**Kick-off: powered finger exerciser for home rental**

After hand surgery, fingers stiffen unless they are moved for hours a day. Rental companies and hand clinics want a continuous passive motion orthosis, worn on the right forearm and hand, that moves all four fingers for the patient. They own the units, fit them to one patient after another and pay for every repair. We plan 1,000 a year at a middling price.

**Motion**
- Knuckles from 0 to 90°, at up to 4°/s under full load.
- Straight fingers to a full fist: each fingertip turns through at least 230°.
- Reversing force adjustable from 4.4 to 17.8 N, over the four fingers together.

**Fit**
- Adult hands: 70 to 90 mm from knuckle to fingertip, fingers up to 21 mm apart.
- At least 25 mm of adjustment in forearm length; no more than 340 mm from the elbow edge to the knuckles.
- No more than 85 mm beyond the side of an 85 mm wide hand.
- No more than 750 g on the arm.

**Safety**
- No single finger may be forced with more than 15 N, even if the controller fails. IEC 60601-1 applies.
- If power fails, the fingers stay where they are, and the patient can free the hand without tools.
- The hand support must bear a patient leaning on it with 100 N.

**Use**
- Eight hours a day, indoors. Wiped clean, never immersed. Whatever touches the skin is exchanged between patients.

**Interface**
- The existing pocket controller supplies 6 V and at most 0.4 A through a six-pole RJ12 lead. It sends direction signals, measures the supply current and needs a position signal in return.

We are a small maker of orthopaedic devices. Any mould must pay for itself at this volume, so one size has to fit all. Two people assemble at a bench, and neither is trained in fine adjustment.

# The design

**What a fist asks of a machine**

I start with a middle finger of 45, 26 and 22 mm. Straight, its tip is 93 mm from the knuckle. With joints bent 90°, 110° and 70° it is only 28 mm away, and the nail has turned 270°. A single arm pivoted at the knuckle keeps its radius, so it would be 65 mm out at one end. A second motor on the arm could correct that, but it adds mass, and its wires would cross a moving joint. I gear a second pivot to the first instead.

The swing arm is 48 mm long and turns about the knuckle axis. A fixed 40-tooth gear sits on that axis, and two 18-tooth idlers roll round it and drive a 26-tooth wheel at the arm's end. Two idlers make the crank curl the same way as the arm; one would turn it backwards. In a straight line this train needs 55.2 mm, so the idlers lie in a zigzag. Over 90° the crank turns 138° against the arm, 228° in all. The crank carries a bar across the fingers, and its reach slides from 37 to 51 mm for different hands.

**Where the drive goes**

The thumb needs its side of the hand, so the drive stands beside the little finger. A 51 mm gearmotor on the knuckle axis would reach 100 mm beyond the hand at the widest setting. Laid along the forearm behind a worm, it stays at 75 mm.

The worm also settles the power failure. At module 1 on 12 mm its lead angle is 4.8°, so it should hold the fingers without a brake.

On a long hand the nails sit on average 41 mm from the crank's pivot, and the crank turns 2.54 times as fast as the arm. Where the two line up, the effective lever is 48 + 2.54 × 41 = 152 mm, so the highest force, 17.8 N, needs 2.7 N·m. The bought 16 mm gearmotor gives 0.97 N·m per ampere. Times 36 for the worm stage, 0.45 for its losses and 0.8 for bushes and idlers, that is 12.6 N·m per ampere. I limit the current on the board to 0.32 A, of which an empty run takes 0.05 A, so the knuckle gets 3.4 N·m. About 25 rpm at the worm then makes 4.2°/s. The winding heats by 0.32² × 3.4 = 0.35 W, at the motor's rated current. How warm it gets in the closed case over eight hours has to be measured.

The motor floats on the worm, and two 698 ball bearings take the thrust. A bought bronze wheel is pressed onto a stainless 420 shaft, which runs in sintered bushes on both sides of it. The crank's holder has bushes 30 mm apart, one in the arm plate and one in a tower on the arm cover. The bar's load acts 63 mm from the plate bush at the usual setting and 81 mm with the drive set right out, so 17.8 N puts 37 to 48 N on the far bush.

**Keeping one finger safe**

A slip clutch in the drive limits only the sum, and one finger could take all 17.8 N. I need a limit at each finger. Each link is a barrel clamped to the bar, with a plunger between two springs. It gives 7 mm either way and reaches 6.3 N (two springs of 0.45 N/mm × 7 mm). The plunger ends in a 5 mm ball, held by two springy polycarbonate ears on a nail clip. I estimate that it slips out at about 8 N. The same joint lets the patient tug free without power. The ears are 1.57 mm thick. At 1.8 mm, a ball that wedges between them could push a finger with 19 N; stiffness goes with the cube of the thickness, which leaves 19 × (1.57/1.8)³ = 13 N.

**Splint**

One shell across the wrist would need a mould for each forearm length. I use two mouldings in ABS, a forearm shell and a hand plate, joined by a U of 4 mm stainless spring wire that slides 30 mm. A 1 mm spring plate clamps its legs. At the longest setting the leaning load acts 99 mm ahead of the front clamp screws: 100 N × 99 mm over two legs of 6.3 mm³ is 790 MPa. Hard-drawn spring wire yields at about 1,000 MPa, so it bears that, but the hand sinks about 7 mm.

The drive slides onto an open fork on the hand plate. A cross arm passes through the same clamp block, and one M5 knob locks lengthwise and sideways settings together. The fitter centres a round cap on the knuckles and turns one knob. The fork is 3 mm 5052 sheet with two 10 mm prongs, 30 mm³ together. On a long hand, about a quarter of the way into the curl, the force on the nails passes 157 mm from the block's front end, so 17.8 N makes 2.8 N·m there, or 93 MPa.

**How it is made at 1,000 a year**

I mould the shapes that would otherwise take many pieces: shell, hand plate and cover in ABS; motor case, arm cover and link barrels in PA6-GF30. They need draft, even walls and bosses that the tool can release. The shell is 2.2 mm thick and its sides lean 4°. The case halves are 1.8 mm thick and part on the worm's axis, so every bearing seat is an open half-round.

The fork and the cross arm are laser-cut and bent, which costs no tooling. The spur gears are turned and hobbed from 7075, then hard-anodised. At module 0.8 and 5 mm width, 17.8 N on a 51 mm crank puts 87 N on a tooth, or roughly 70 MPa at its root. Foam liners are pressed hot. Straps are cut tape.

I buy the gearmotor, worm wheel, bearings, bushes, angle sensor, socket, knobs and screws. The board lies beside the motor, with the sensor on the main shaft and the socket at the elbow end. Only two short motor leads run inside the case.

**Assembly and service**

The splint comes first: loops and tabs, then the wire and fork in the hand plate, then the clamp, liners and straps. In the drive, the fixed gear is screwed through the arm cover to the inner case. Worm and wheel are meshed on the bench and laid in together, because the wheel's throat wraps round the worm. The gear train follows on its plate, then the board, the lid, the cross arm and the links.

Nobody has to judge a mesh. The fixed gear has a dowel and unevenly spaced screws, the shaft's square has one corner cut off, and a 2 mm pin through holder and plate sets the timing on the extension stop.

Three screws open the motor case. The link caps are welded on, so a broken spring costs a whole link. I accept that, because a link is three small mouldings, two springs and an insert. Nail pads and bandages are exchanged for each patient. Liners and strap patches are stuck on and have to be peeled off.

**Check against the brief**

- Knuckle 0 to 90°: met, with hard stops 2° beyond each end.
- Speed: to be tested at 6 V, **missed on low cells**. The calculation gives 4.2°/s at the current limit, only 4% above the target, and motors may scatter by more. On cells run down to the 5.4 V warning it is 4.2 × 3.7/4.3 = 3.6°/s. That calls for a gearmotor of slightly lower ratio, for which the torque has room.
- Fingertip turn of 230°: met on the three long fingers, at 255 to 262° (228° from the crank, the rest at the ball) on the hand I reckoned with; the shortest and longest have still to be worked out. **Missed on the little finger**, at about 206°. Its link is turned over to reach less far, and its nail still slopes down when the others are straight. It needs a shorter link of its own, which costs another mould; as that also opens the fist, the gain of 24° must be tried on hands before the mould is cut.
- Force range: to be tested. The torque suffices for the top, with 3.4 N·m against 2.7, but the controller measures only the current and the angle, and the force varies with the hand's lever. Reckoned with the smallest hand, whose lever is 117 mm at most, a long one would get 17.8 × 117/152 = 13.7 N at best. So the fitter enters the hand's size in the controller at each fitting, a change to its program that has to be in before the first rental. On a long hand 17.8 N then draws 2.7/12.6 + 0.05 = 0.26 A, under the limit of 0.32 A. The size is cleared when a unit comes back, and the controller reckons with the smallest hand until the next fitting: a long hand's size left in it would give a small one 17.8 × 152/117 = 23 N or more. The bottom is harder. In the fist, 4.4 N at 68 mm is only 0.3 N·m, or 0.024 A on top of an empty run of 0.05 A. If the empty run wanders by as much, the drive needs a force sensor.
- Finger length: to be tested on hands. Spacing: met, 23 mm.
- Length: met, with 30 mm of adjustment, and 312 mm with the splint drawn out and the drive set right forward.
- Width: met, 75 mm beyond the hand at the outermost setting.
- Mass: I budgeted 580 g, and a tally of the pieces comes nearer 660 g. Both are inside 750 g; to be weighed.
- 15 N on one finger: to be tested. Moulding scatter may spread the release from 6 to 11 N. In the steepest push on the little finger the freed ball can wedge between the ears, at up to an estimated 13 N. If scatter raises that in the same measure, it is 13 × 11/8 = 18 N, over the limit, and the ears need a shape that lets the ball out. This must be settled before their mould is cut. The weakest clip, at 6 N, still holds the 4.5 N of an even share, though not the 6.3 N of a plunger at its stop, and a stiff finger will lose its clip sooner than with thicker ears. Moulded clips have to prove both hold and release in every direction, and no patient may wear the orthosis before they have.
- Power failure: holding by the worm and release by hand are both to be tested.
- Leaning load: to be tested. The wire bears it by calculation, but the clamp plate, its inserts in ABS and the 7 mm of give have to be tried.
- Supply: met, the motor is held to 0.32 A of the 0.4 A. Signals: met, the six poles carry 6 V, two directions, the angle and two returns.
- Eight hours a day: life to be tested.
- Wiping: to be tested with a damp cloth. The case has lapped seams and no seals.
- Exchange of what touches the skin: met for nail pads and bandages. Whether glued liners and strap patches peel off cleanly is to be tested.
- IEC 60601-1: to be tested.
- Cost: not costed. Whether the eleven moulds, with the one for the little finger's link, pay for themselves at 1,000 a year has to be reckoned before they are ordered.

One more weak spot is the fork. If the controller fails with short fingers straight, their nails are 60 mm from the knuckle and the effective lever is 60 + 1.54 × 12 = 78 mm. Four usual clips slip out at 4 × 8 = 32 N, which makes 3.9 N·m at the block, or 130 MPa in the prongs. Four of the strongest, at 11 N each, pass on the full 3.4 N·m, which makes about 43 N, or 5.3 N·m at the block. That is some 180 MPa in the prongs, above the sheet's minimum yield of 160 MPa, so they may take a set. This stays open: the fork needs 4 mm sheet, which brings it down to about 100 MPa, and a clamp block to match.

The model below still lacks the faster gearmotor, the thicker fork with its clamp block and the little finger's own link, which hold up release.

design.py (build123d, millimetres) builds the pieces and their assembly, and ends with product, the parts list, where each made piece names the folder of its shop programs. Its other words: bodies: what moves as one, the first standing still; joins: how the copies of a body hold; joints: a tree, each at 0 in the pose drawn; stops: copies that meet at the end of a range; couples: gears, screws, belts and cables; springs: their two ends; cables: drawn only; order: each copy with the way it comes from, and how far; show: about six seconds of the product at work; stands: false if it is held, hung or bolted down; yearly: how many are made in a year; spec: the ratings, loads, sizes and flows of such a product; drives: what moves each axis; tools: tool points with their payload. Part 1 of 3:

FILE: design.py
"""Orthosis for a right arm: a two-part splint, and a drive that curls four fingers into a fist."""

import functools
import itertools
import math

from build123d import *

# The splint is drawn in the arm's frame: X to the fingers, Y to the thumb, Z out of the back of the arm, zero at the shell's crown.

DRAFT, RIB_DRAFT, LEAD_IN, DRILL_POINT = 1.0, 0.55, 0.3, 140
M3_CLEAR, SUNK_HEAD, INSERT_D, INSERT_L, INSERT_BOSS = 3.4, 6.72, 4.0, 4.0, 8.0
SCREW_BOSS, SCREW_PILOT, SCREW_CLEAR, SCREW_WELL, SCREW_FLOOR = 5.0, 1.75, 2.5, 4.8, 1.6  # for ST2.2 tapping screws

# Forearm shell and liner
SHELL_WALL, LINER_T = 2.2, 4.3
ELBOW_R, WRIST_R, TAPER_FROM, TAPER_TO = 37, 26, 48, 118
CROWN_EXTRA, CROWN_ANGLE, SIDE_DRAFT, TROUGH_DEPTH = 21, 25, 4, 72
RIDGE_TOP, RIDGE_EDGE_R, RIDGE_FOOT_R, RIDGE_FOOT_Y, RIDGE_FROM, RIDGE_FULL = 6, 5, 5, 25, 36, 78
TROUGH_ROWS, SECTION_STEPS = range(-20, 197, 6), 40
SHELL_EDGE = [(2, 12, 0), (-11, -63, 18), (77, -63, 20), (93, -4, 5), (111, -47, 10), (161, -47, 10), (162, -12, 7), (180, -7.5, 4), (180.5, 12, 0)]
LINER_EDGE = [(4, 12, 0), (-7, -59, 15), (73, -59, 18), (93, 3, 7), (115, -43, 8), (157, -43, 8), (161, -19, 6), (183, -14, 8), (184, 12, 0)]
RIB_T, GUIDE_RIB, GUIDE_X, GUIDE_PLAY, BIGHT_RAIL_Y = 1.5, 2.0, (143, 176), 0.2, 6

# Wrist stay and its clamp
STAY_D, STAY_HALF, STAY_Z = 4.0, 16, 1.0
STAY_BIGHT_X, STAY_END_X, STAY_BEND_R, STAY_END_Y, STAY_TRAVEL = 95, 245, 8, 0.5, 30
CLAMP_X, CLAMP_T, CLAMP_L, CLAMP_W, CLAMP_PITCH, STOP_RIB = 160.5, 1.0, 30, 38, 18, (10, 2)
CLAMP_GAP = 0.3  # the screws bend the spring plate this far, up onto the bosses: 260 N on each leg of the stay
CLAMP_HOLES = [(CLAMP_X + dx * CLAMP_PITCH / 2, dy * CLAMP_PITCH / 2) for dx in (-1, 1) for dy in (-1, 1)]
STAY_TOP, STAY_UNDER = STAY_Z + STAY_D / 2, STAY_Z - STAY_D / 2

# Hand plate, cover and liner
HAND_FROM, HAND_TO, HAND_W, HAND_CORNER, HAND_Y, HAND_TOP, HAND_R = 213, 263, 100, 14, -6, -1.5, 90
HAND_X, HAND_L = (HAND_FROM + HAND_TO) / 2, HAND_TO - HAND_FROM
COVER_TOP, COVER_FLAT, COVER_R, COVER_L, COVER_EDGE_R, COVER_WALL, COVER_DRAFT = 9, 22, 23, 47, 6, 2.0, 3
COVER_SCREWS, COVER_JOINT, COVER_PILOT_L = [(HAND_X - 8, HAND_Y + side * 32) for side in (-1, 1)], -4.5, 9

# Fork
FORK_T, FORK_W, FORK_SLOT, FORK_R, FORK_TIP_R = 3.0, 26, 6, 3, 3.5
FORK_RISE, FORK_TILT, FORK_RISER, FORK_BLADE, FORK_SLOT_L = 38, 7, 6.5, 60, 53
FORK_BEVEL, FORK_BEVEL_ANGLE = 0.9, 30  # on both faces of the tips, to lead them into the clamp block
FOOT_FROM, FOOT_TO, FOOT_W, FOOT_WING = 234, 256, 38, 3
FOOT_NIP, FOOT_PLAY = 0.2, 0.1  # the bosses end this far under the stay's top, so that the foot grips the wire between them
FOOT_HOLES = [(STAY_END_X + dx * (STAY_D + INSERT_BOSS + FOOT_PLAY) / 2, dy) for dx in (-1, 1) for dy in (-6, 6)]

# Straps, tabs and loops
STRAP_W, STRAP_T, PATCH_T, PLY_GAP = 38, 1.5, 1.0, 0.1
WRIST_X, ELBOW_X, WRIST_TAB_ANGLE, ELBOW_TAB_ANGLE = 134, 32, 51, 62
WRIST_SLING, ELBOW_SLING = (12, -44, 25), (18, -56, 30.5)  # centre and radius of each lower corner
WRIST_TAIL, ELBOW_TAIL = (-40.5, -2), (-52.5, -12)
BAND_END_Y, BINDING_W, WRIST_PATCH_SPAN, ELBOW_PATCH_SPAN = 2, 6, (-15, 10), (42, 80)
HAND_STRAP_W, HAND_STRAP_X, HAND_STRAP_ENDS, HAND_STRAP_SLACK, PALM_SLING = 20, 249, (-22, -15), 4, (40, -23, 12.5)
HAND_PATCH_FROM, HAND_PATCH_STEP, HAND_PATCH_ANGLE = 224, -19, 65
PULL_TAB, PULL_TAB_Y, SEAM_PITCH, SEAM_W, SEAM_DEPTH, SEAM_INSET = (18, 26), 5, 6, 0.3, 0.3, 2
TAB_T, TAB_W, TAB_TIP_R, TAB_REACH, TAB_SHOULDER = 1.0, 36, 9, 24, 16
LOOP_WIRE, LOOP_L, LOOP_W, LOOP_R = 3.0, 46, 14, 4
RIVET_D, RIVET_CAP_D, RIVET_CAP_H, RIVET_FOOT_D, RIVET_DIMPLE = 4.0, 11, 2.2, 8, (3, 0.6)

# The drive is drawn in the hinge's frame: x along the fork, y out of the back of the hand, z away from the little finger,
# zero on the knuckle axis in the motor case's parting. It stands locked on the fork, as it is worn
FLEXION, FLEXION_RANGE, OVERRUN = 60, 90, 2  # knuckle angle as drawn, its range from straight fingers, and the way from each end to its hard stop
ARM_RISE = 3  # with straight fingers the swing arm stands this far above the fork's line
ARM_ANGLE = ARM_RISE - FLEXION

# Clamp and cross arm
BLOCK_ALONG, BLOCK_L, BLOCK_W, BLOCK_FOOT, BLOCK_ROOF, SLIDE_PLAY, CLAMP_RELIEF, GROOVE_FLARE = -33, 26, 22, 3, 6, 0.3, 0.3, (2, 0.6)
CROSS_T, CROSS_W, CROSS_NECK, CROSS_R, CROSS_X, CROSS_Y, CROSS_REACH, CROSS_TIP, CROSS_TIP_R = 5.0, 20, 17, 6.5, -76, 27, 92, 37, 6
CROSS_FOOT, CROSS_TOE, CROSS_EDGE = -3, (-44, 8), 5
CROSS_HOLES = [(CROSS_X, CROSS_FOOT + CROSS_EDGE), (CROSS_X, 14), CROSS_TOE]
SIDE_IN, SIDE_OUT, M3_HEAD = 3, 18, 5.6
KNOB_D, KNOB_H, KNOB_HUB, KNOB_FLUTES, KNOB_STUD, KNOB_PITCH = 22, 12, (12, 4), 8, (5.0, 10), 0.8

# Motor case
CASE_HALF, CASE_WALL, CASE_EDGE_R, LAP, HINGE_R, HINGE_CAP = 12, 1.8, 3, (0.8, 1.2), 23, (16, 1.5)
CASE_REAR = -98
CASE_OUTLINE = [(0, 0, HINGE_R), (15.5, 33, 8), (CASE_REAR + 9, 26, 9), (CASE_REAR + 4, -7.5, 4), (-62, -71.5, -60)]
CASE_SCREWS, SCREW_SEAT, PILOT_END, BOSS_CORE, BOSS_SPIGOT = [(0, 34), (-20.5, -12.5), (-90, 26.5)], 9.5, -1, 2.5, (0.1, 1)
CASE_FLOOR, CRADLE_FOOT, SEAT_RIB, THRUST_RIB, BEARING_LEDGE, END_PLAY = CASE_HALF - CASE_WALL, 12, 2.0, 2.4, 1.75, 0.15

# Worm drive, 36:1
WORM_MODULE, WHEEL_TEETH, WORM_D, WORM_L, WORM_NECK, WORM_BACKLASH = 1.0, 36, 12, 13, 9, 0.1
WORM_Y, WORM_LEAD = (WORM_D + WORM_MODULE * WHEEL_TEETH) / 2, math.pi * WORM_MODULE
WORM_HELIX = math.degrees(math.atan(WORM_MODULE / WORM_D))
BEARING, BEARING_W, SEAT_PRESS = (8, 11.5, 19), 6, 0.006  # 698: bore, inner ring, outside; on a k5 seat
WORM_SEAT, WORM_COLLAR, WORM_TAIL, SET_SCREW_X, WORM_HOLLOW = 14, (10.4, 1.5), -26, -23, (5.0, 34)
WHEEL_W, WHEEL_OUTSIDE, WHEEL_RIM, WHEEL_WEB, WHEEL_HUB, WHEEL_PIN_Z = 7, 39, 29, 2, (13, -8.8), -6
WHEEL_PRESS, SHAFT_COLLAR = 0.025, 10  # the wheel is pressed on, H7/r6, up to a collar
SPRING_PIN, SPRING_PIN_BORE, SPRING_PIN_GRIP = (2.5, 12), 1.5, 0.04  # ISO 8750; free, it is 0.2 larger than its drilled hole
MOTOR_D, MOTOR_L, GEARHEAD_L, MOTOR_FACE, MOTOR_PILOT, MOTOR_HOLES = 16, 51, 26, -29.5, 6, 11
MOTOR_SHAFT, MOTOR_FLAT, MOTOR_PLATE, MOTOR_REST_X, MOTOR_FLOAT = (3.0, 11.5), 1.0, (19, 20, 1.5), -71, 0.4

# Main shaft, stationary gear and swing arm
SHAFT_D, SHAFT_SQUARE, SHAFT_KEY, RUN_PLAY, KEY_PLAY = 8.0, 6.0, 1.6, 0.04, 0.03
SHAFT_BUSH, CAP_BUSH, CAP_BUSH_Z, CAP_RIBS = (8, 10, 12), (4, 7, 4), 7.5, 6
MODULE, SUN_TEETH, IDLER_TEETH, OUTPUT_TEETH, GEAR_W, GEAR_Z, BACKLASH, PRESSURE_ANGLE, TOOTH_LEAD = 0.8, 40, 18, 26, 5, -20.6, 0.06, 20, 0.6
SUN_HUB, SUN_PILOT, SUN_PCD, SUN_PAD = 25, 13, 19, (29, -9)
SUN_SCREW_ANGLES, SUN_DOWEL_ANGLE, SUN_DOWEL = (50, 220, 300), 350, (3, 8)  # uneven, so that the gear fits one way only
STOP_PIN_L, STOP_R, STOP_SLOT = 8, 10.5, (4.4, 4)
ARM_L, IDLER_ANGLE, CRANK_LEAN = 48, 14, -15  # the idlers lie in a zigzag; the crank leans about this far from the arm, to the nearest tooth
ARM_HEEL_R, ARM_NOSE, ARM_NOSE_R, ARM_WALL, ARM_FACE, ARM_SKIRT = 20, 10.5, 6, 2.0, -12.6, (1.0, 2)
ARM_OUTLINE = [(0, 0, ARM_HEEL_R), *[(ARM_L + ARM_NOSE, side * ARM_NOSE, ARM_NOSE_R) for side in (-1, 1)]]
PLATE_T, PLATE_TOP, ARM_SCREWS, ARM_PILOT = 4, -21, [(20, -12), *[corner[:2] for corner in ARM_OUTLINE[1:]], (36, 11.5)], (SCREW_BOSS + 0.2, 1.5)
PIN_D, PIN_PRESS, PIN_HEAD, IDLER_BUSH, IDLER_BUSH_Z = 4.0, 0.02, (5.8, 0.8), (4, 7, 6), GEAR_Z - 0.3
# The holder's bushes stand 30 apart: 17.8 N on the bar put 37 N on the cover's
PLATE_BUSH, COVER_BUSH, COVER_BUSH_Z, TOWER_FOOT, BUSH_GRIP, BUSH_PRESS = (10, 12, 5), (6, 8, 6), 4, 26, (0.05, 3), 0.03
HOLDER_D, HOLDER_L, HOLDER_EDGE, HOLDER_SQUARE, HOLDER_SPINDLE, CLIP_7, BAR_Z = 20, 15, 1.5, 8.5, (8, -6), (7, 14, 0.9), -34.5
TIMING_D, TIMING_R = 2.0, 8

# Finger bar
BAR_D, BAR_SQUARE, BAR_PLAY, BAR_BEND_R, BAR_CHAMFER = 8.0, 6.5, 0.1, 14, 0.5
CRANK, CRANK_TAIL, REACH_IN, REACH_OUT, FINGERS = 43, 23, 6, 8, 4  # the crank is set from 37 for a small hand to 51 for a large one
FINGER_PITCH, WIDEST_PITCH = 20, 23  # the bar is long enough for the widest pitch with the drive set right out
END_SCREW, END_TAP_L, END_WASHER = (4, 8, 8, 3.1), 10, (4.3, 12, 1)  # ISO 7045 M4 and ISO 7093: they keep the links on the bar

# Links and finger clips, little finger first
# Each link is clamped to the bar so that its plunger lies along its nail's path; the little finger's is turned over, to reach less far
LINK_ANGLES, LINK_SIDES, CLIP_TILTS = (-133, -143, -128, -143), (-1, 1, 1, 1), (50, 48, 59, 49)
LINK_W, LINK_WEB, LINK_OFFSET, LINK_REACH, MOULD_PLAY = 8, (10, 3), 12, 32, 0.2
COLLAR_D, COLLAR_PLAY, COLLAR_SLIT, COLLAR_SCREW_Y, LINK_SCREW_HEAD = 12, 0.05, 1.2, -7.5, (10, 5)
BARREL_WALL, BARREL_PLAY, GUIDE_L, CAP_SPIGOT, WELD_NIP = 1.3, 0.4, 3, 1.5, 0.04
WELD_MELT = 0.25  # the cap is drawn as welded; its spigot is moulded this much larger, and melts into the bore
STEM_D, STEM_TAIL_D, STEM_STOP_D, STEM_COLLAR, STEM_RIB, STROKE = 5.0, 3.6, 6.2, 2, 2.0, 7
SPRING_D, SPRING_WIRE, SPRING_COILS, SPRING_FITTED, SPRING_FREE = 8.0, 0.7, 12, 20, 27.5  # an opposed pair gives 6.3 N at either end of the stroke, at a shear of 400 MPa
BALL_D, BALL_NECK, BALL_REACH, SPLAY = 5.0, 3.0, 6, 8  # the neck lets the finger splay and roll
NAIL_R, NAIL_CLIP, NAIL_WALL, NAIL_PAD_L, NAIL_PAD_ANGLE = 9, (18, 11), 1.5, 16, 28
# The ball sits in two holes of the clip's ears, and spreads them and slips out at 8 N: pulled, pushed or pressed along the finger
EAR_X, EAR_Z, EAR_T, EAR_R, EAR_FOOT, EAR_HOLE, EAR_NIP = -10, 7.5, 1.57, 3.2, 7.6, 2.4, 0.2  # the ears are moulded this much too close, and press on the ball with 2.7 N
EAR_ROOT_R, EAR_LEAN, EAR_LIP = 0.6, 8, 0.25  # across its hole each ear leans in to a lip, which holds a pull as firmly as the stiffer root holds a push
BANDAGE_W, BANDAGE_T, BANDAGE_LAP, BANDAGE_LEAVES, FINGER_SIDE_R, FINGER_PULP = 17, 0.5, 90, 38, 6, (0, -6.5, 7.5)

# Board, sensor and sockets
BOARD_X, BOARD_Y, BOARD_T, BOARD_Z, BOARD_HOLES = (-95, 10.5), (-8.5, 9.5), 1.2, 6, [(-24, 0.5), (-67, 0.5)]
SENSOR, SENSOR_ROTOR, SENSOR_FLOAT, SENSOR_SHAFT, SENSOR_FLAT = (16, 15, 3), 9.6, 0.2, 6.0, 2.2
SOCKET, SOCKET_Y, SOCKET_MOUTH = (15, 13.2, 11.5), 0.5, (12, 9.8, 6.8)  # RJ12, 6P6C
SOCKET_X, PEG_D, PEG_L, PEG_SET_BACK, PEG_PITCH = CASE_REAR + 0.3, 3.2, 2.5, 5.5, 10.16
HEADER, HEADER_AT = (6, 4.5, 6), (-36, 4.5)  # JST PH, two poles


def slope(angle):
    return math.tan(math.radians(angle))


def polar(radius, angle, centre=(0, 0)):
    return (centre[0] + radius * math.cos(math.radians(angle)), centre[1] + radius * math.sin(math.radians(angle)))


def ease(x, start, end):
    t = min(max((x - start) / (end - start), 0), 1)
    return t ** 3 * (10 - 15 * t + 6 * t * t)


def headings(wheels):
    """Directions of the straights of a belt round wheels (u, v, radius); a positive radius turns it to the left."""
    spans = [(b[0] - a[0], b[1] - a[1], b[2] - a[2]) for a, b in zip(wheels, wheels[1:])]
    return [math.degrees(math.atan2(dv, du) - math.asin(min(max(dr / math.hypot(du, dv), -1), 1))) for du, dv, dr in spans]


def belt(wheels, left=0.0):
    """That belt, shifted to its left: a straight is (start, end), an arc (centre, radius, first heading, turn)."""
    ways, runs = headings(wheels), []
    for k, way in enumerate(ways):
        a, b = wheels[k], wheels[k + 1]
        if k:
            turn = (way - ways[k - 1]) % 360 if a[2] > 0 else -((ways[k - 1] - way) % 360)
            runs.append((a[:2], a[2] - left, ways[k - 1], turn))
        runs.append((polar(a[2] - left, way - 90, a), polar(b[2] - left, way - 90, b)))
    return runs


def along(run, share):
    if len(run) == 2:
        return tuple(a + (b - a) * share for a, b in zip(*run))
    return polar(run[1], run[2] + run[3] * share - 90, run[0])


def run_length(run):
    return math.dist(*run) if len(run) == 2 else abs(run[1] * math.radians(run[3]))


def run_edges(runs):
    ends = [[(*along(run, share), 0) for share in (0, 0.5, 1)] for run in runs if run_length(run) > 1e-4]
    kinds = [len(run) for run in runs if run_length(run) > 1e-4]
    return [Edge.make_line(a, b) if kind == 2 else Edge.make_three_point_arc(a, middle, b) for (a, middle, b), kind in zip(ends, kinds)]


def strip(wheels, thickness, lift=0.0):
    """The section of a strip that lies to the right of a belt."""
    near, far = belt(wheels, -lift), belt(wheels, -lift - thickness)
    ends = [Edge.make_line((*near[k][k], 0), (*far[k][k], 0)) for k in (0, -1)]
    face = Face(Wire([*run_edges(near), *run_edges(far), *ends]))
    return face if face.normal_at().Z > 0 else -face


def outline(corners):
    """A polygon of corners (u, v, radius)."""
    face = Face(Wire.make_polygon([corner[:2] for corner in corners]))
    for u, v, radius in corners:
        if radius:
            face = face.fillet_2d(radius, [face.vertices().sort_by_distance((u, v, 0))[0]])
    return face if face.normal_at().Z > 0 else -face


def shoulder(radius):
    """Centre of the trough's shoulder arc on the thumb side."""
    return polar(CROWN_EXTRA, 90 - CROWN_ANGLE, (0, -radius - CROWN_EXTRA))


def spaced(runs, count):
    """Points at even steps along a belt."""
    points, total = [], sum(map(run_length, runs))
    for k in range(count + 1):
        rest = total * k / count
        for run in runs:
            if rest <= run_length(run) + 1e-6:
                points.append(along(run, rest / run_length(run)))
                break
            rest -= run_length(run)
    return points


def trough_section(x, inset, ridged):
    """The forearm shell's outline across the arm at x, inset from its outer face."""
    radius = ELBOW_R + (WRIST_R - ELBOW_R) * ease(x, TAPER_FROM, TAPER_TO)
    centre = shoulder(radius)
    widest = polar(radius, SIDE_DRAFT, centre)
    side = [(widest[0] + (widest[1] + TROUGH_DEPTH) * slope(SIDE_DRAFT), -TROUGH_DEPTH, 0), (*centre, radius)]
    foot = polar(radius + RIDGE_FOOT_R, math.degrees(math.acos((RIDGE_FOOT_Y - centre[0]) / radius)), centre)
    plain = belt([*side, (0, -radius - CROWN_EXTRA, radius + CROWN_EXTRA), (-1, 0, 0)], inset)[:-1]
    ridge = belt([*side, (*foot, -RIDGE_FOOT_R), (STAY_HALF, RIDGE_TOP - RIDGE_EDGE_R, RIDGE_EDGE_R), (0, RIDGE_TOP, 0)], inset)
    lift = ease(x, RIDGE_FROM, RIDGE_FULL) * ridged
    half = [along(pair, lift) for pair in zip(spaced(plain, SECTION_STEPS), spaced(ridge, SECTION_STEPS))]
    points = [Vector(x, y, z) for y, z in half] + [Vector(x, -y, z) for y, z in half[-2::-1]]
    return Wire([Edge.make_spline(points, parameters=list(range(len(points)))), Edge.make_line(points[-1], points[0])])


@functools.cache
def trough(inset=0.0, ridged=True):
    return Solid.make_loft([trough_section(x, inset, ridged) for x in TROUGH_ROWS])


def across_arm(corners):
    """A side view, drawn right through the splint."""
    return Solid.extrude(Plane.XZ.offset(-HAND_W) * outline(corners), (0, -2 * HAND_W, 0))


def arch(radius):
    """The round about which the hand plate and its liner are curved."""
    return Solid.make_cylinder(radius, 2 * HAND_L, Plane((HAND_X - HAND_L, HAND_Y, HAND_TOP - HAND_R), x_dir=(0, 0, -1), z_dir=(1, 0, 0)))


def block(x, y, z):
    """A drafted rib or pad over the spans x and y, which narrows from z[0] to z[1] and has its size there."""
    grow = abs(z[1] - z[0]) * slope(RIB_DRAFT)
    middle, sizes = (sum(x) / 2, sum(y) / 2), (abs(x[1] - x[0]), abs(y[1] - y[0]))
    return Solid.make_loft([Wire.make_rect(*(size + 2 * more for size in sizes), Plane((*middle, level))) for level, more in zip(z, (grow, 0))], ruled=True)


def post(at, diameter, z):
    """A drafted boss or core pin, which narrows from z[0] to z[1] and has its diameter there."""
    height = z[1] - z[0]
    return Solid.make_cone(diameter / 2 + abs(height) * slope(RIB_DRAFT), diameter / 2, abs(height), Plane((*at, z[0]), z_dir=(0, 0, height)))


def insert_hole(at, mouth, way):
    """The tapered hole of a heat-set insert."""
    depth = INSERT_L + 1
    return post(at, INSERT_D - 2 * depth * slope(RIB_DRAFT), (mouth, mouth + way * depth))


def cradle(plane, diameter, reach, length):
    """A drafted notch with a round bottom about the plane's normal, open toward the plane's y."""
    half, lean = diameter / 2, slope(DRAFT)
    wheels = [(-half - reach * lean, reach, 0), (0, 0, half), (half + reach * lean, reach, 0)]
    face = Face(Wire([*run_edges(belt(wheels)), Edge.make_line(wheels[0], wheels[-1])]))
    return Solid.extrude(plane * face, plane.z_dir * length)


def tab_place(x, radius, angle):
    """Where a strap tab lies on the shell: its z is the shell's normal, its x points down the side."""
    normal, down = polar(1, 90 - angle), polar(1, -angle)
    return Location(Plane((x, *polar(radius, 90 - angle, shoulder(radius))), x_dir=(0, *down), z_dir=(0, *normal)))


def turned(profile):
    """A round piece about Z from corners (diameter, z)."""
    with BuildPart() as piece:
        with BuildSketch(Plane.XZ):
            with BuildLine():
                Polyline([(diameter / 2, z) for diameter, z in profile], close=True)
            make_face()
        revolve(axis=Axis.Z)
    return piece.part


# ---------------------------------------------------------------- splint

TAB_PLACES = [tab_place(WRIST_X, WRIST_R, WRIST_TAB_ANGLE), tab_place(ELBOW_X, ELBOW_R, ELBOW_TAB_ANGLE)]
KNUCKLE_R = LOOP_WIRE / 2 - 0.1
LOOP_AT = Pos(TAB_REACH, 0, TAB_T + KNUCKLE_R)
TAB_FOLD = [(-TAB_TIP_R, TAB_T, 0), (TAB_REACH, TAB_T + KNUCKLE_R, KNUCKLE_R), (TAB_SHOULDER, 3 * TAB_T + PLY_GAP + 1, -2 * TAB_T - 1), (-TAB_TIP_R, TAB_T + PLY_GAP, 0)]
TAB_GRIP = 2 * TAB_T + PLY_GAP


@functools.cache
def shell_blank():
    """The forearm shell as it leaves the mould."""
    roof, boss_end = RIDGE_TOP - SHELL_WALL / 2, STAY_UNDER + CLAMP_GAP
    stop_x, far_stop_x = STAY_BIGHT_X - STAY_D / 2, STAY_BIGHT_X + STAY_TRAVEL + STAY_D / 2 + 0.04
    with BuildPart() as shell:
        add(trough())
        add(trough(SHELL_WALL), mode=Mode.SUBTRACT)
        add(across_arm(SHELL_EDGE), mode=Mode.INTERSECT)
        # Inside the ridge: the stay's two notched guides, the rails over its legs and its bight, its stops and the clamp bosses
        for x in GUIDE_X:
            guide = block((x, x + GUIDE_RIB), (-STAY_HALF - STAY_D, STAY_HALF + STAY_D), (RIDGE_TOP, STAY_UNDER - 1)) & trough(SHELL_WALL / 2)
            notches = [cradle(Plane((x - 1, side * STAY_HALF, STAY_Z), x_dir=(0, -1, 0), z_dir=(1, 0, 0)), STAY_D + GUIDE_PLAY, 2 * STAY_D, GUIDE_RIB + 2) for side in (-1, 1)]
            add(guide.cut(*notches))
        for x, y in (((stop_x + STAY_HALF, GUIDE_X[1] + 1), STAY_HALF), ((STAY_BIGHT_X - 1, far_stop_x + STAY_D), BIGHT_RAIL_Y)):
            add([block(x, (side * y - RIB_T / 2, side * y + RIB_T / 2), (roof, STAY_TOP)) for side in (-1, 1)])
        add([block((x, x + STOP_RIB[0]), (-STOP_RIB[1] / 2, STOP_RIB[1] / 2), (roof, STAY_UNDER)) for x in (stop_x - STOP_RIB[0], far_stop_x)])
        add([post(at, INSERT_BOSS, (roof, boss_end)) for at in CLAMP_HOLES])
        add([insert_hole(at, boss_end, 1) for at in CLAMP_HOLES], mode=Mode.SUBTRACT)
    return shell.part


def make_forearm_shell():
    with BuildPart() as shell:
        add(shell_blank())
        with Locations(*TAB_PLACES):
            Cylinder(RIVET_D / 2 + 0.1, 4 * SHELL_WALL, mode=Mode.SUBTRACT)
    return shell.part


def make_forearm_liner():
    with BuildPart() as liner:
        add(trough(SHELL_WALL + 0.02, False))
        add(trough(SHELL_WALL + LINER_T, False), mode=Mode.SUBTRACT)
        add(across_arm(LINER_EDGE), mode=Mode.INTERSECT)
        with Locations(*CLAMP_HOLES):
            Cylinder(INSERT_BOSS / 2, 6 * LINER_T, mode=Mode.SUBTRACT)  # the driver's way to the clamp screws
    return liner.part


STAY_PATH = [(STAY_END_X, STAY_END_Y, 0), (STAY_END_X - STAY_BEND_R, STAY_HALF - STAY_BEND_R, STAY_BEND_R), (STAY_BIGHT_X + STAY_HALF, 0, STAY_HALF),
             (STAY_END_X - STAY_BEND_R, STAY_BEND_R - STAY_HALF, STAY_BEND_R), (STAY_END_X, -STAY_END_Y, 0)]


def bent_rod(wheels, diameter, edge=0.0):
    path = Wire(run_edges(belt(wheels)))
    with BuildPart() as rod:
        with BuildSketch(Plane(path @ 0, z_dir=path % 0)):
            Circle(diameter / 2)
        sweep(path=path)
        if edge:
            chamfer([rim for end in rod.faces().filter_by(GeomType.PLANE) for rim in end.edges()], edge)
    return rod.part


def make_wrist_stay():
    return bent_rod(STAY_PATH, STAY_D)


def make_stay_clamp():
    with BuildPart() as clamp:
        with BuildSketch():
            RectangleRounded(CLAMP_L, CLAMP_W, 3)
            with GridLocations(CLAMP_PITCH, CLAMP_PITCH, 2, 2):
                Circle(M3_CLEAR / 2, mode=Mode.SUBTRACT)
        extrude(amount=CLAMP_T)
    return clamp.part


def arched_sheet(top, thickness, grow):
    with BuildPart() as sheet:
        with BuildSketch(Plane.XY.offset(-HAND_L)):
            with Locations((HAND_X + grow[0], HAND_Y)):
                RectangleRounded(HAND_L + grow[1], HAND_W + grow[2], HAND_CORNER)
        extrude(amount=2 * HAND_L)
        add(arch(top), mode=Mode.INTERSECT)
        add(arch(top - thickness), mode=Mode.SUBTRACT)
    return sheet.part


SEAT_X = HAND_X - COVER_L / 2 + COVER_WALL + 2


def make_hand_plate():
    root = HAND_TOP - 3 * SHELL_WALL
    with BuildPart() as plate:
        # Seats for the stay, and bosses for the fork and the cover
        add(block((SEAT_X, SEAT_X + RIB_T), (-STAY_HALF - STAY_D, STAY_HALF + STAY_D), (root, STAY_TOP)))
        add([cradle(Plane((SEAT_X - 1, side * STAY_HALF, STAY_Z), x_dir=(0, 1, 0), z_dir=(1, 0, 0)), STAY_D + 0.2, STAY_D, RIB_T + 2) for side in (-1, 1)], mode=Mode.SUBTRACT)
        add([block((FOOT_FROM + 1, FOOT_FROM + 1 + RIB_T), (side * (STAY_HALF - STAY_D), side * (STAY_HALF + STAY_D)), (root, STAY_UNDER)) for side in (-1, 1)])
        add([block((FOOT_HOLES[0][0], FOOT_HOLES[-1][0]), (y - RIB_T / 2, y + RIB_T / 2), (root, STAY_UNDER)) for _, y in FOOT_HOLES[:2]])
        add([post(at, INSERT_BOSS, (root, STAY_TOP - FOOT_NIP)) for at in FOOT_HOLES])
        add([post(at, SCREW_WELL + 2.4, (root - SHELL_WALL, COVER_JOINT)) for at in COVER_SCREWS])
        add(arch(HAND_R - SHELL_WALL / 2), mode=Mode.SUBTRACT)
        add(arched_sheet(HAND_R, SHELL_WALL, (0, 0, 0)))
        add([insert_hole(at, STAY_TOP - FOOT_NIP, -1) for at in FOOT_HOLES], mode=Mode.SUBTRACT)
        add([post(at, SCREW_WELL, (root - 2 * SHELL_WALL, COVER_JOINT - SCREW_FLOOR)) for at in COVER_SCREWS], mode=Mode.SUBTRACT)
        with Locations(*[(*at, COVER_JOINT) for at in COVER_SCREWS]):
            Cylinder(SCREW_CLEAR / 2, 3 * SCREW_FLOOR, mode=Mode.SUBTRACT)
    return plate.part


def make_hand_liner():
    with BuildPart() as liner:
        add(arched_sheet(HAND_R - SHELL_WALL, LINER_T, (-0.5, 1, 0)))
        with Locations(*COVER_SCREWS):
            Cylinder(SCREW_WELL / 2 + 0.6, HAND_L, mode=Mode.SUBTRACT)  # the driver's way to the cover screws
    return liner.part


def dome(inset):
    """The hand cover's body, inset from its outer face."""
    radius, level = COVER_R - inset, COVER_TOP - COVER_R
    with BuildPart() as body:
        with BuildSketch(Plane.YZ.offset(HAND_X)):
            with Locations((HAND_Y, level)):
                SlotCenterToCenter(2 * COVER_FLAT, 2 * radius)
        extrude(amount=COVER_L, both=True)
        for side in (-1, 1):
            end = Plane((HAND_X + side * (COVER_L / 2 - inset), 0, level), z_dir=(side, 0, slope(COVER_DRAFT)))
            split(bisect_by=end, keep=Keep.BOTTOM)
        ends = body.faces().sort_by(Axis.X)
        fillet([*ends[0].edges(), *ends[-1].edges()], COVER_EDGE_R - inset)
    return body.part.solid()


def make_hand_cover():
    rear = HAND_X - COVER_L / 2
    with BuildPart() as cover:
        add(dome(0))
        add(dome(COVER_WALL), mode=Mode.SUBTRACT)
        add([post(at, SCREW_BOSS, (COVER_TOP, COVER_JOINT)) & dome(COVER_WALL / 2) for at in COVER_SCREWS])
        add([post(at, SCREW_PILOT, (COVER_JOINT, COVER_JOINT + COVER_PILOT_L)) for at in COVER_SCREWS], mode=Mode.SUBTRACT)
        add(arch(HAND_R), mode=Mode.SUBTRACT)
        add(block((rear - 1, FOOT_FROM - 1.5), (-FORK_W / 2 - 0.4, FORK_W / 2 + 0.4), (-COVER_R, COVER_R)), mode=Mode.SUBTRACT)
        add(block((rear - 1, SEAT_X + 2 * RIB_T), (-STAY_HALF - STAY_D / 2 - 0.4, STAY_HALF + STAY_D / 2 + 0.4), (-COVER_R, STAY_TOP + 0.3)), mode=Mode.SUBTRACT)
    return cover.part


# The fork's upper face, from the tips down the riser to the foot's end
FORK_HEEL = (FOOT_FROM, STAY_TOP + FORK_T + FORK_R, -FORK_R)
FORK_CREST = (*polar(2 * FORK_R + FORK_T, -90 - FORK_RISE, polar(FORK_RISER, 180 - FORK_RISE, FORK_HEEL)), FORK_R + FORK_T)
BLADE_ROOT = polar(FORK_R + FORK_T, 90 - FORK_TILT, FORK_CREST)
FORK_PATH = [(*polar(FORK_BLADE, 180 - FORK_TILT, BLADE_ROOT), 0), (*FORK_CREST[:2], -FORK_CREST[2]), (*FORK_HEEL[:2], FORK_R), (FOOT_TO, STAY_TOP + FORK_T, 0)]
BLADE = Location(Plane((BLADE_ROOT[0], 0, BLADE_ROOT[1]), x_dir=(1, 0, -slope(FORK_TILT)), z_dir=(slope(FORK_TILT), 0, 1)))


def make_fork():
    with BuildPart() as fork:
        extrude(Plane.XZ * strip(FORK_PATH, FORK_T), FORK_W / 2, both=True)
        with BuildSketch(Plane.XY.offset(STAY_TOP)):
            with Locations(((FOOT_FROM + FOOT_WING + FOOT_TO) / 2, 0)):
                RectangleRounded(FOOT_TO - FOOT_FROM - FOOT_WING, FOOT_W, 3)
        extrude(amount=FORK_T)
        with BuildSketch(Plane(BLADE)):
            with Locations((-FORK_BLADE, 0)):
                SlotOverall(2 * FORK_SLOT_L, FORK_SLOT)
        extrude(amount=2 * FORK_T, both=True, mode=Mode.SUBTRACT)
        tips = [edge for edge in fork.edges().sort_by(Axis.X)[:12] if abs(edge.length - FORK_T) < 0.01]
        fillet(tips, FORK_TIP_R)
        for face, out in ((0, 1), (-FORK_T, -1)):
            edge = (-FORK_BLADE, face - out * FORK_BEVEL)
            bevel = [polar(-1, out * FORK_BEVEL_ANGLE, edge), polar(FORK_T, out * FORK_BEVEL_ANGLE, edge), (edge[0] - 1, face + out)]
            add(BLADE * across_arm([(*corner, 0) for corner in bevel]), mode=Mode.SUBTRACT)
        with Locations(*[(*at, STAY_TOP + FORK_T) for at in FOOT_HOLES]):
            CounterSinkHole(M3_CLEAR / 2, SUNK_HEAD / 2, FORK_T, 90)
    return fork.part


def tab_outline():
    return outline([(TAB_REACH + LOOP_W, -TAB_W / 2, 0), (TAB_REACH + LOOP_W, TAB_W / 2, 0), (TAB_SHOULDER, TAB_W / 2, 0), (TAB_APEX, 0, TAB_TIP_R), (TAB_SHOULDER, -TAB_W / 2, 0)])


TAB_FLANK = math.atan2(TAB_W / 2, TAB_SHOULDER) - math.asin(TAB_TIP_R / math.hypot(TAB_W / 2, TAB_SHOULDER))
TAB_APEX = -TAB_TIP_R / math.sin(TAB_FLANK)


def make_strap_tab():
    with BuildPart() as tab:
        extrude(Plane.XZ * strip(TAB_FOLD, TAB_T), TAB_W, both=True)
        extrude(tab_outline(), TAB_W, both=True, mode=Mode.INTERSECT)
        Cylinder(RIVET_D / 2, 4 * TAB_GRIP, mode=Mode.SUBTRACT)
    return tab.part


LOOP_PATH = [(0, -0.1, 0), *[(x, side * (LOOP_L / 2 - LOOP_R), LOOP_R) for x, side in ((LOOP_R, -1), (LOOP_W - LOOP_R, -1), (LOOP_W - LOOP_R, 1), (LOOP_R, 1))], (0, 0.1, 0)]


def make_strap_loop():
    return bent_rod(LOOP_PATH, LOOP_WIRE)


def forearm_strap_path(start, tab, sling):
    """From the patch under the arm, through the loop, and back to the end that is sewn on its hook tab."""
    bar = (tab * LOOP_AT * Pos(LOOP_W, 0, 0)).position
    y, z, radius = sling
    back = radius + 3 * STRAP_T
    return [*start, (-y, z, radius), (y, z, radius), (bar.Y, bar.Z, -LOOP_WIRE / 2 - STRAP_T), (y, z, -back), (-y, z - back, 0)]


def hook_tab_path(sling, tail):
    """From its free tail round the arm, with its hooks on the strap's first run, to the seam under the strap's end."""
    y, z, radius = sling
    return [(*tail, 0), (-y, z, radius + STRAP_T), (y, z - radius - STRAP_T, 0)]


def ulnar_shoulder(radius, lift):
    return (-shoulder(radius)[0], shoulder(radius)[1], radius + lift)


BAND_Z = RIDGE_TOP + PATCH_T
WRIST_STRAP_PATH = forearm_strap_path([(BAND_END_Y, BAND_Z, 0), (-STAY_HALF, RIDGE_TOP - RIDGE_EDGE_R, RIDGE_EDGE_R + PATCH_T), ulnar_shoulder(WRIST_R, PATCH_T)], TAB_PLACES[0], WRIST_SLING)
ELBOW_BED = ulnar_shoulder(ELBOW_R, PATCH_T)


def lead(wheel, angle, length):
    """The end of a straight that touches a wheel at that angle from its top, toward the little finger."""
    return (*polar(length, 180 + angle, polar(wheel[2], 90 + angle, wheel)), 0)


ELBOW_STRAP_PATH = forearm_strap_path([lead(ELBOW_BED, ELBOW_PATCH_SPAN[0], -2), ELBOW_BED], TAB_PLACES[1], ELBOW_SLING)
WRIST_HOOK_PATH, ELBOW_HOOK_PATH = hook_tab_path(WRIST_SLING, WRIST_TAIL), hook_tab_path(ELBOW_SLING, ELBOW_TAIL)
ELBOW_PATCH_PATH = [lead(ulnar_shoulder(ELBOW_R, 0), ELBOW_PATCH_SPAN[0], -2), ulnar_shoulder(ELBOW_R, 0), lead(ulnar_shoulder(ELBOW_R, 0), ELBOW_PATCH_SPAN[1], 2)]
COVER_ULNAR, COVER_RADIAL = [(HAND_Y + side * COVER_FLAT, COVER_TOP - COVER_R, COVER_R) for side in (-1, 1)]
HAND_PATCH_PATH = [(COVER_RADIAL[0] - 2, COVER_TOP, 0), COVER_ULNAR, lead(COVER_ULNAR, HAND_PATCH_ANGLE, 2)]
HAND_STRAP_PATH = [(HAND_STRAP_ENDS[0], COVER_TOP + PATCH_T, 0), (COVER_ULNAR[0] - HAND_STRAP_SLACK, COVER_ULNAR[1] + PATCH_T, COVER_R),
                   *[(HAND_Y + side * PALM_SLING[0], *PALM_SLING[1:]) for side in (-1, 1)], (*COVER_RADIAL[:2], COVER_R + PATCH_T), (HAND_STRAP_ENDS[1], COVER_TOP + PATCH_T, 0)]


def tape(path, thickness, width):
    with BuildPart() as band:
        extrude(Plane.YZ * strip(path, thickness), width / 2, both=True)
    return band.part


def make_wrist_strap():
    return tape(WRIST_STRAP_PATH, STRAP_T, STRAP_W)


def make_elbow_strap():
    return tape(ELBOW_STRAP_PATH, STRAP_T, STRAP_W)


def make_wrist_hook():
    return tape(WRIST_HOOK_PATH, STRAP_T, STRAP_W)


def make_elbow_hook():
    return tape(ELBOW_HOOK_PATH, STRAP_T, STRAP_W)


HAND_SEAMS = [side * (HAND_STRAP_W / 2 - 2 * SEAM_INSET) for side in (-1, 1)]


def make_hand_strap():
    with BuildPart() as strap:
        add(tape(HAND_STRAP_PATH, STRAP_T, HAND_STRAP_W))
        for x in HAND_SEAMS:
            extrude(Plane.YZ.offset(x) * strip(HAND_STRAP_PATH, 2 * SEAM_DEPTH, STRAP_T - SEAM_DEPTH), SEAM_W / 2, both=True, mode=Mode.SUBTRACT)
    return strap.part


def make_elbow_patch():
    return tape(ELBOW_PATCH_PATH, PATCH_T, STRAP_W)


HAND_PATCH_TO = HAND_X + COVER_L / 2 - COVER_EDGE_R - 1


def make_hand_patch():
    with BuildPart() as patch:
        extrude(Plane.YZ.offset(HAND_PATCH_FROM) * strip(HAND_PATCH_PATH, PATCH_T), HAND_PATCH_TO - HAND_PATCH_FROM)
        with Locations((HAND_STRAP_X - HAND_STRAP_W / 2, HAND_PATCH_STEP, COVER_TOP)):
            Box(HAND_L, HAND_W, 4 * PATCH_T, align=(Align.MAX, Align.MIN, Align.CENTER), mode=Mode.SUBTRACT)
    return patch.part


def flat_tape(length, width):
    with BuildPart() as piece:
        with BuildSketch():
            RectangleRounded(length, width, 1)
        extrude(amount=PATCH_T)
    return piece.part


def make_wrist_patch():
    return flat_tape(STRAP_W, WRIST_PATCH_SPAN[1] - WRIST_PATCH_SPAN[0])


def make_strap_binding():
    return flat_tape(STRAP_W, BINDING_W)


def make_pull_tab():
    with BuildPart() as tab:
        add(flat_tape(*PULL_TAB))
        with BuildSketch(Plane.XY.offset(PATCH_T)):
            with GridLocations(SEAM_PITCH, 0, 2, 1):
                Rectangle(SEAM_W, PULL_TAB[1] - SEAM_PITCH)
            with Locations((0, SEAM_INSET - PULL_TAB[1] / 2)):
                Rectangle(PULL_TAB[0] - 2 * SEAM_INSET, SEAM_W)
        extrude(amount=-SEAM_DEPTH, mode=Mode.SUBTRACT)
    return tab.part


RIVET_GRIP = TAB_GRIP + SHELL_WALL + 0.35


def make_rivet_cap():
    with BuildPart() as cap:
        with BuildSketch(Plane.XZ):
            with BuildLine():
                Polyline((RIVET_CAP_D / 2, 0.6), (RIVET_CAP_D / 2, 0), (RIVET_D / 2, 0), (RIVET_D / 2, 0.8 - RIVET_GRIP), (1.5, 0.8 - RIVET_GRIP), (1.5, 0), (0, 0), (0, RIVET_CAP_H))
                TangentArc((0, RIVET_CAP_H), (RIVET_CAP_D / 2, 0.6), tangent=(1, 0))
            make_face()
        revolve(axis=Axis.Z)
        with Locations((0, 0, RIVET_CAP_H)):
            Cone(RIVET_DIMPLE[0] / 4, 3 * RIVET_DIMPLE[0] / 4, 2 * RIVET_DIMPLE[1], mode=Mode.SUBTRACT)
    return cap.part


def make_rivet_post():
    return turned([(0, -RIVET_GRIP - 0.6), (RIVET_FOOT_D, -RIVET_GRIP - 0.6), (RIVET_FOOT_D, -RIVET_GRIP), (3, -RIVET_GRIP), (3, -0.3), (0, -0.3)])


# ---------------------------------------------------------------- clamp

WINDOW_TOP = CROSS_T + CLAMP_RELIEF
BLOCK_TOP, BLOCK_UNDER = WINDOW_TOP + BLOCK_ROOF, -FORK_T - BLOCK_FOOT


def groove_flank(level, out):
    """Corners (x, z) along one flank of the block's grooves, which opens at both mouths."""
    return [(side * (BLOCK_L / 2 - back), level + out * more) for side, back, more in ((-1, 0, GROOVE_FLARE[1]), (-1, GROOVE_FLARE[0], 0), (1, GROOVE_FLARE[0], 0), (1, 0, GROOVE_FLARE[1]))]


def make_clamp_block():
    """Its neck runs in the fork's slot. The knob presses the cross arm onto the fork and draws the foot up under it, which locks both settings."""
    neck = FORK_SLOT - SLIDE_PLAY
    with BuildPart() as clamp:
        with BuildSketch(Plane.XZ):
            with Locations((0, (BLOCK_TOP + BLOCK_UNDER) / 2)):
                RectangleRounded(BLOCK_L, BLOCK_TOP - BLOCK_UNDER, 2)
            with Locations((0, CROSS_T / 2)):
                Rectangle(CROSS_NECK + SLIDE_PLAY, CROSS_T + 2 * CLAMP_RELIEF, mode=Mode.SUBTRACT)
        extrude(amount=BLOCK_W / 2, both=True)
        with BuildSketch(Plane.XZ.offset(neck / 2), Plane.XZ.offset(-neck / 2 - BLOCK_W)):
            Polygon(*groove_flank(-FORK_T, -1), *groove_flank(CLAMP_RELIEF, 1)[::-1], align=None)
        extrude(amount=BLOCK_W, mode=Mode.SUBTRACT)
        with Locations((0, 0, BLOCK_TOP)):
            Hole(KNOB_STUD[0] / 2, BLOCK_ROOF)  # M5
    return clamp.part


# The cross arm's underside, as (z, y); and its foot on the motor case, whose toe reaches forward to the third screw
CROSS_PLANE = Plane((CROSS_X, 0, 0), x_dir=(0, 0, 1), z_dir=(-1, 0, 0))
CROSS_PATH = [(-CASE_HALF - CROSS_T, CROSS_FOOT, 0), (-CASE_HALF - CROSS_T - CROSS_R, CROSS_Y - CROSS_R, CROSS_R), (-CROSS_REACH - CROSS_TIP, CROSS_Y, 0)]
CROSS_SHOULDER, CROSS_STOP = -CROSS_REACH + BLOCK_W / 2 + SIDE_IN, -CROSS_REACH - BLOCK_W / 2 - SIDE_OUT - M3_HEAD / 2
CROSS_BACK, CROSS_FRONT, CROSS_KNEE = CROSS_X - CROSS_W / 2, CROSS_X + CROSS_W / 2, CROSS_Y - CROSS_R
CROSS_SOLE = [(CROSS_BACK, CROSS_KNEE, 0), (CROSS_BACK, CROSS_FOOT, 4), (CROSS_FRONT, CROSS_FOOT, 20), *[(CROSS_TOE[0] + CROSS_EDGE, CROSS_TOE[1] + side * CROSS_EDGE, 4) for side in (-1, 1)],
              (CROSS_FRONT, CROSS_TOE[1] + CROSS_EDGE, 4), (CROSS_FRONT, CROSS_KNEE, 0)]


def make_cross_arm():
    with BuildPart() as arm:
        extrude(CROSS_PLANE * strip(CROSS_PATH, CROSS_T), CROSS_W / 2, both=True)
        with Locations((CROSS_X, CROSS_KNEE, -CASE_HALF)):
            Box(2 * CROSS_W, 2 * CROSS_Y, 4 * CROSS_T, align=(Align.CENTER, Align.MAX, Align.CENTER), mode=Mode.SUBTRACT)
        extrude(Pos(0, 0, -CASE_HALF) * outline(CROSS_SOLE), -CROSS_T)
        with Locations(*[(x, CROSS_Y, CROSS_SHOULDER) for x in (CROSS_BACK, CROSS_FRONT)]):
            Box(CROSS_W - CROSS_NECK, 3 * CROSS_T, CROSS_REACH, align=(Align.CENTER, Align.CENTER, Align.MAX), mode=Mode.SUBTRACT)
        fillet(arm.edges().filter_by(Axis.Y).group_by(Axis.Z)[0], CROSS_TIP_R)
        with Locations(*[(*at, -CASE_HALF) for at in CROSS_HOLES]):
            Cylinder(M3_CLEAR / 2, 3 * CROSS_T, mode=Mode.SUBTRACT)
        with Locations(Location((CROSS_X, CROSS_Y, CROSS_STOP), (90, 0, 0))):
            Cylinder(1.5, 3 * CROSS_T, mode=Mode.SUBTRACT)  # M3, for the stop screw
    return arm.part


def fluted_grip(diameter, flutes, flute_d, z, height):
    with BuildPart() as grip:
        with BuildSketch(Plane.XY.offset(z)):
            Circle(diameter / 2)
        extrude(amount=height)
        fillet(grip.edges().group_by(Axis.Z)[-1], height / 5)
        with PolarLocations(diameter / 2 + flute_d / 3, flutes):
            Cylinder(flute_d / 2, 4 * (abs(z) + height), mode=Mode.SUBTRACT)
    return grip.part


def make_lock_knob():
    with BuildPart() as knob:
        add(fluted_grip(KNOB_D, KNOB_FLUTES, 7, KNOB_HUB[1], KNOB_H - KNOB_HUB[1]))
        Cylinder(KNOB_HUB[0] / 2, KNOB_HUB[1], align=(Align.CENTER, Align.CENTER, Align.MIN))
        add(turned(rounded_ends([(KNOB_STUD[0], -KNOB_STUD[1], 1)], 0.5)))
    return knob.part


# ---------------------------------------------------------------- motor case

def ring_outline(wheels, inset):
    """The face inside a closed belt."""
    return Face(Wire(run_edges(belt([*wheels, *wheels[:2]], inset)[1:])))


def tub(wheels, inset, rim, floor, edge_r):
    """A drafted body on a belt's outline, from its rim's level to its floor's, with a round edge there."""
    with BuildPart() as body:
        extrude(Pos(0, 0, rim) * ring_outline(wheels, inset) if floor > rim else -(Pos(0, 0, rim) * ring_outline(wheels, inset)), abs(floor - rim), taper=1.5 * DRAFT)
        if edge_r:
            fillet(body.edges().group_by(Axis.Z)[-1 if floor > rim else 0], edge_r)
    return body.part.solid()


def worm_rib(x, foot, diameter, side):
    """A rib across the worm's axis between the levels x, notched round that diameter."""
    rib = block(x, (foot, 2 * WORM_Y), (side * CASE_HALF, 0))
    return rib.cut(Solid.make_cylinder(diameter / 2, abs(x[1] - x[0]) + 2, Plane((min(x) - 1, WORM_Y, 0), z_dir=(1, 0, 0))))


@functools.cache
def case_midwall(side):
    return tub(CASE_OUTLINE, CASE_WALL - 0.8, 0, side * (CASE_FLOOR + 0.5), 1.5)

def case_half(side):
    """What the two halves share: the tub, and the cradles of bearings, motor plate and motor."""
    ledge, ribs = BEARING[2] - 2 * BEARING_LEDGE, []
    for out in (1, -1):
        near, middle, far = out * (WORM_SEAT - END_PLAY), out * (WORM_SEAT + BEARING_W / 2), out * (WORM_SEAT + BEARING_W + END_PLAY)
        ribs += [((near - out * RIB_T, near), WORM_Y - 3, ledge), ((middle - SEAT_RIB / 2, middle + SEAT_RIB / 2), CRADLE_FOOT, BEARING[2]), ((far, far + out * THRUST_RIB), CRADLE_FOOT, ledge)]
    # The gearmotor floats on the worm, so that the bearings take all thrust; its plate only keeps it from turning
    behind_plate = MOTOR_FACE - MOTOR_FLOAT - RIB_T
    ribs += [((x, x + RIB_T), CRADLE_FOOT, MOTOR_D + MOTOR_FLOAT) for x in (MOTOR_FACE + MOTOR_PLATE[2] + MOTOR_FLOAT, behind_plate, MOTOR_REST_X)]
    with BuildPart() as cradles:
        add([worm_rib(*rib, side) for rib in ribs])
        # A tie along the ribs' feet braces the rear thrust rib; the front one stands against the wall
        add(block((behind_plate, -WORM_SEAT - (BEARING_W - SEAT_RIB) / 2), (CRADLE_FOOT, CRADLE_FOOT + RIB_T), (side * CASE_HALF, 0)))
        add(case_midwall(side), mode=Mode.INTERSECT)
    with BuildPart() as half:
        add(tub(CASE_OUTLINE, 0, 0, side * CASE_HALF, CASE_EDGE_R))
        add(tub(CASE_OUTLINE, CASE_WALL, 0, side * CASE_FLOOR, 1), mode=Mode.SUBTRACT)
        add(cradles.part)
    return half.part


def bush_seat(outside, length):
    """A moulded seat along Z from its floor: a straight grip, then a taper that leads the bush in."""
    grip = outside - BUSH_GRIP[0]
    return turned([(0, 0), (grip, 0), (grip, -BUSH_GRIP[1]), (outside + 2 * LEAD_IN, -length - 1), (0, -length - 1)])


def socket_window(side):
    edge = BOARD_Z + 0.2 if side > 0 else BOARD_Z - SOCKET[2] - 0.2
    return block((CASE_REAR - 1, CASE_REAR + CASE_WALL + 1), (SOCKET_Y - SOCKET[1] / 2 - 0.2, SOCKET_Y + SOCKET[1] / 2 + 0.2), (-2 * side, edge))


SUN_HOLES, SUN_DOWEL_AT = [polar(SUN_PCD / 2, angle) for angle in SUN_SCREW_ANGLES], polar(SUN_PCD / 2, SUN_DOWEL_ANGLE)
BOSS_TOP = SCREW_SEAT - SCREW_FLOOR


def make_inner_case():
    root = -CASE_FLOOR - 0.5
    with BuildPart() as case:
        add(case_half(-1))
        with BuildSketch():
            add(ring_outline(CASE_OUTLINE, CASE_WALL - LAP[0]))
            add(ring_outline(CASE_OUTLINE, CASE_WALL), mode=Mode.SUBTRACT)
        extrude(amount=LAP[1])
        add(socket_window(-1), mode=Mode.SUBTRACT)
        add(post((0, 0), SUN_PAD[0], (root, SUN_PAD[1])))
        add([post(at, SCREW_BOSS, (root, BOSS_TOP)) for at in CASE_SCREWS])
        x, y = CASE_SCREWS[0]
        add(block((x - RIB_T / 2, x + RIB_T / 2), (y, y + SCREW_BOSS), (root, 0)) & case_midwall(-1))
        add([post(at, SCREW_BOSS, (root, BOARD_Z)) for at in BOARD_HOLES])
        add([post(at, INSERT_BOSS - 1, (root, INSERT_L + 0.7 - CASE_HALF)) for at in CROSS_HOLES])
        add([post(at, SCREW_PILOT, (top, PILOT_END)) for places, top in ((CASE_SCREWS, BOSS_TOP), (BOARD_HOLES, BOARD_Z)) for at in places], mode=Mode.SUBTRACT)
        add([post(at, BOSS_CORE, (-CASE_HALF, PILOT_END - RIB_T)) for at in (*CASE_SCREWS, *BOARD_HOLES)], mode=Mode.SUBTRACT)
        with Locations((0, 0, -CASE_HALF)):
            Cylinder(SUN_PILOT / 2 + 0.05, CASE_HALF, mode=Mode.SUBTRACT)
            with Locations(*SUN_HOLES):
                Cylinder(1.35, CASE_HALF, mode=Mode.SUBTRACT)
            with Locations(SUN_DOWEL_AT):
                Cylinder(SUN_DOWEL[0] / 2 + 0.02, CASE_HALF, mode=Mode.SUBTRACT)
            with Locations(*CROSS_HOLES):
                Cylinder(INSERT_D / 2, 2 * (INSERT_L + 2), mode=Mode.SUBTRACT)
    return case.part


def make_outer_case():
    with BuildPart() as case:
        add(case_half(1))
        with BuildSketch():
            add(ring_outline(CASE_OUTLINE, CASE_WALL - LAP[0] - 0.2))
            add(ring_outline(CASE_OUTLINE, CASE_WALL + 0.3), mode=Mode.SUBTRACT)
        extrude(amount=LAP[1] + 0.2, mode=Mode.SUBTRACT)
        add(socket_window(1), mode=Mode.SUBTRACT)
        # The round hinge cap, which the therapist centres on the knuckles
        add(turned([(0, CASE_HALF - 1), (2 * HINGE_CAP[0], CASE_HALF - 1), (2 * HINGE_CAP[0], CASE_HALF), (2 * (HINGE_CAP[0] - HINGE_CAP[1]), CASE_HALF + HINGE_CAP[1]), (0, CASE_HALF + HINGE_CAP[1])]))
        add(turned([(0, CASE_FLOOR), (2 * HINGE_CAP[0] - 2, CASE_FLOOR), (2 * (HINGE_CAP[0] - HINGE_CAP[1]) - 2, CASE_FLOOR + HINGE_CAP[1]), (0, CASE_FLOOR + HINGE_CAP[1])]), mode=Mode.SUBTRACT)
        # A ribbed boss for the main shaft's second bush; the board rests on it
        roof, back = CASE_FLOOR + HINGE_CAP[1] + 0.5, BOARD_Z + BOARD_T
        add(post((0, 0), CAP_BUSH[1] + 2 * CASE_WALL, (roof, back)))
        with PolarLocations(0, CAP_RIBS):
            add(block((CAP_BUSH[1] / 2 + 1, HINGE_CAP[0] - 1.8), (-RIB_T / 2, RIB_T / 2), (roof, back + 1)))
        with Locations((0, 0, CAP_BUSH_Z + CAP_BUSH[2])):
            add(bush_seat(*CAP_BUSH[1:]), mode=Mode.SUBTRACT)
        # The inner case's bosses enter these, and dowel the halves
        add([post(at, SCREW_WELL + 2.4, (CASE_FLOOR + 0.5, BOSS_TOP - BOSS_SPIGOT[1])) for at in CASE_SCREWS])
        add([post(at, SCREW_BOSS + BOSS_SPIGOT[0], (BOSS_TOP - 2 * BOSS_SPIGOT[1], BOSS_TOP)) for at in CASE_SCREWS], mode=Mode.SUBTRACT)
        add([post(at, SCREW_WELL, (CASE_HALF + 1, SCREW_SEAT)) for at in CASE_SCREWS], mode=Mode.SUBTRACT)
        with Locations(*[(*at, SCREW_SEAT) for at in CASE_SCREWS]):
            Cylinder(SCREW_CLEAR / 2, 4, mode=Mode.SUBTRACT)
    return case.part


# ---------------------------------------------------------------- gearing

def gear_face(module, teeth, backlash, shift=0.0, outside=math.inf):
    """Involute teeth, the first on +X."""
    pitch, alpha = module * teeth / 2, math.radians(PRESSURE_ANGLE)
    base, tip, root = pitch * math.cos(alpha), min(pitch + module + shift, outside / 2), pitch - 1.25 * module + shift
    roll = lambda radius: math.tan(a := math.acos(min(base / radius, 1))) - a
    half = lambda radius: math.degrees((math.pi * module / 2 - backlash + 2 * shift * math.tan(alpha)) / (2 * pitch) + roll(pitch) - roll(radius))
    at = lambda radius, angle: (*polar(radius, angle), 0)
    low, edges = base if base > root + module / 4 else root, []
    radii = [low, (low + tip) / 2, tip]
    for middle in (360 * k / teeth for k in range(teeth)):
        for side in (-1, 1):
            edges.append(Edge.make_three_point_arc(*[at(radius, middle + side * half(radius)) for radius in radii]))
            if low > root:
                edges.append(Edge.make_line(at(root, middle + side * half(low)), at(low, middle + side * half(low))))
        edges.append(Edge.make_three_point_arc(*[at(tip, middle + side * half(tip)) for side in (-1, 0, 1)]))
        edges.append(Edge.make_three_point_arc(*[at(root, middle + 180 / teeth + side * (180 / teeth - half(low))) for side in (-1, 0, 1)]))
    return Face(Wire(edges))
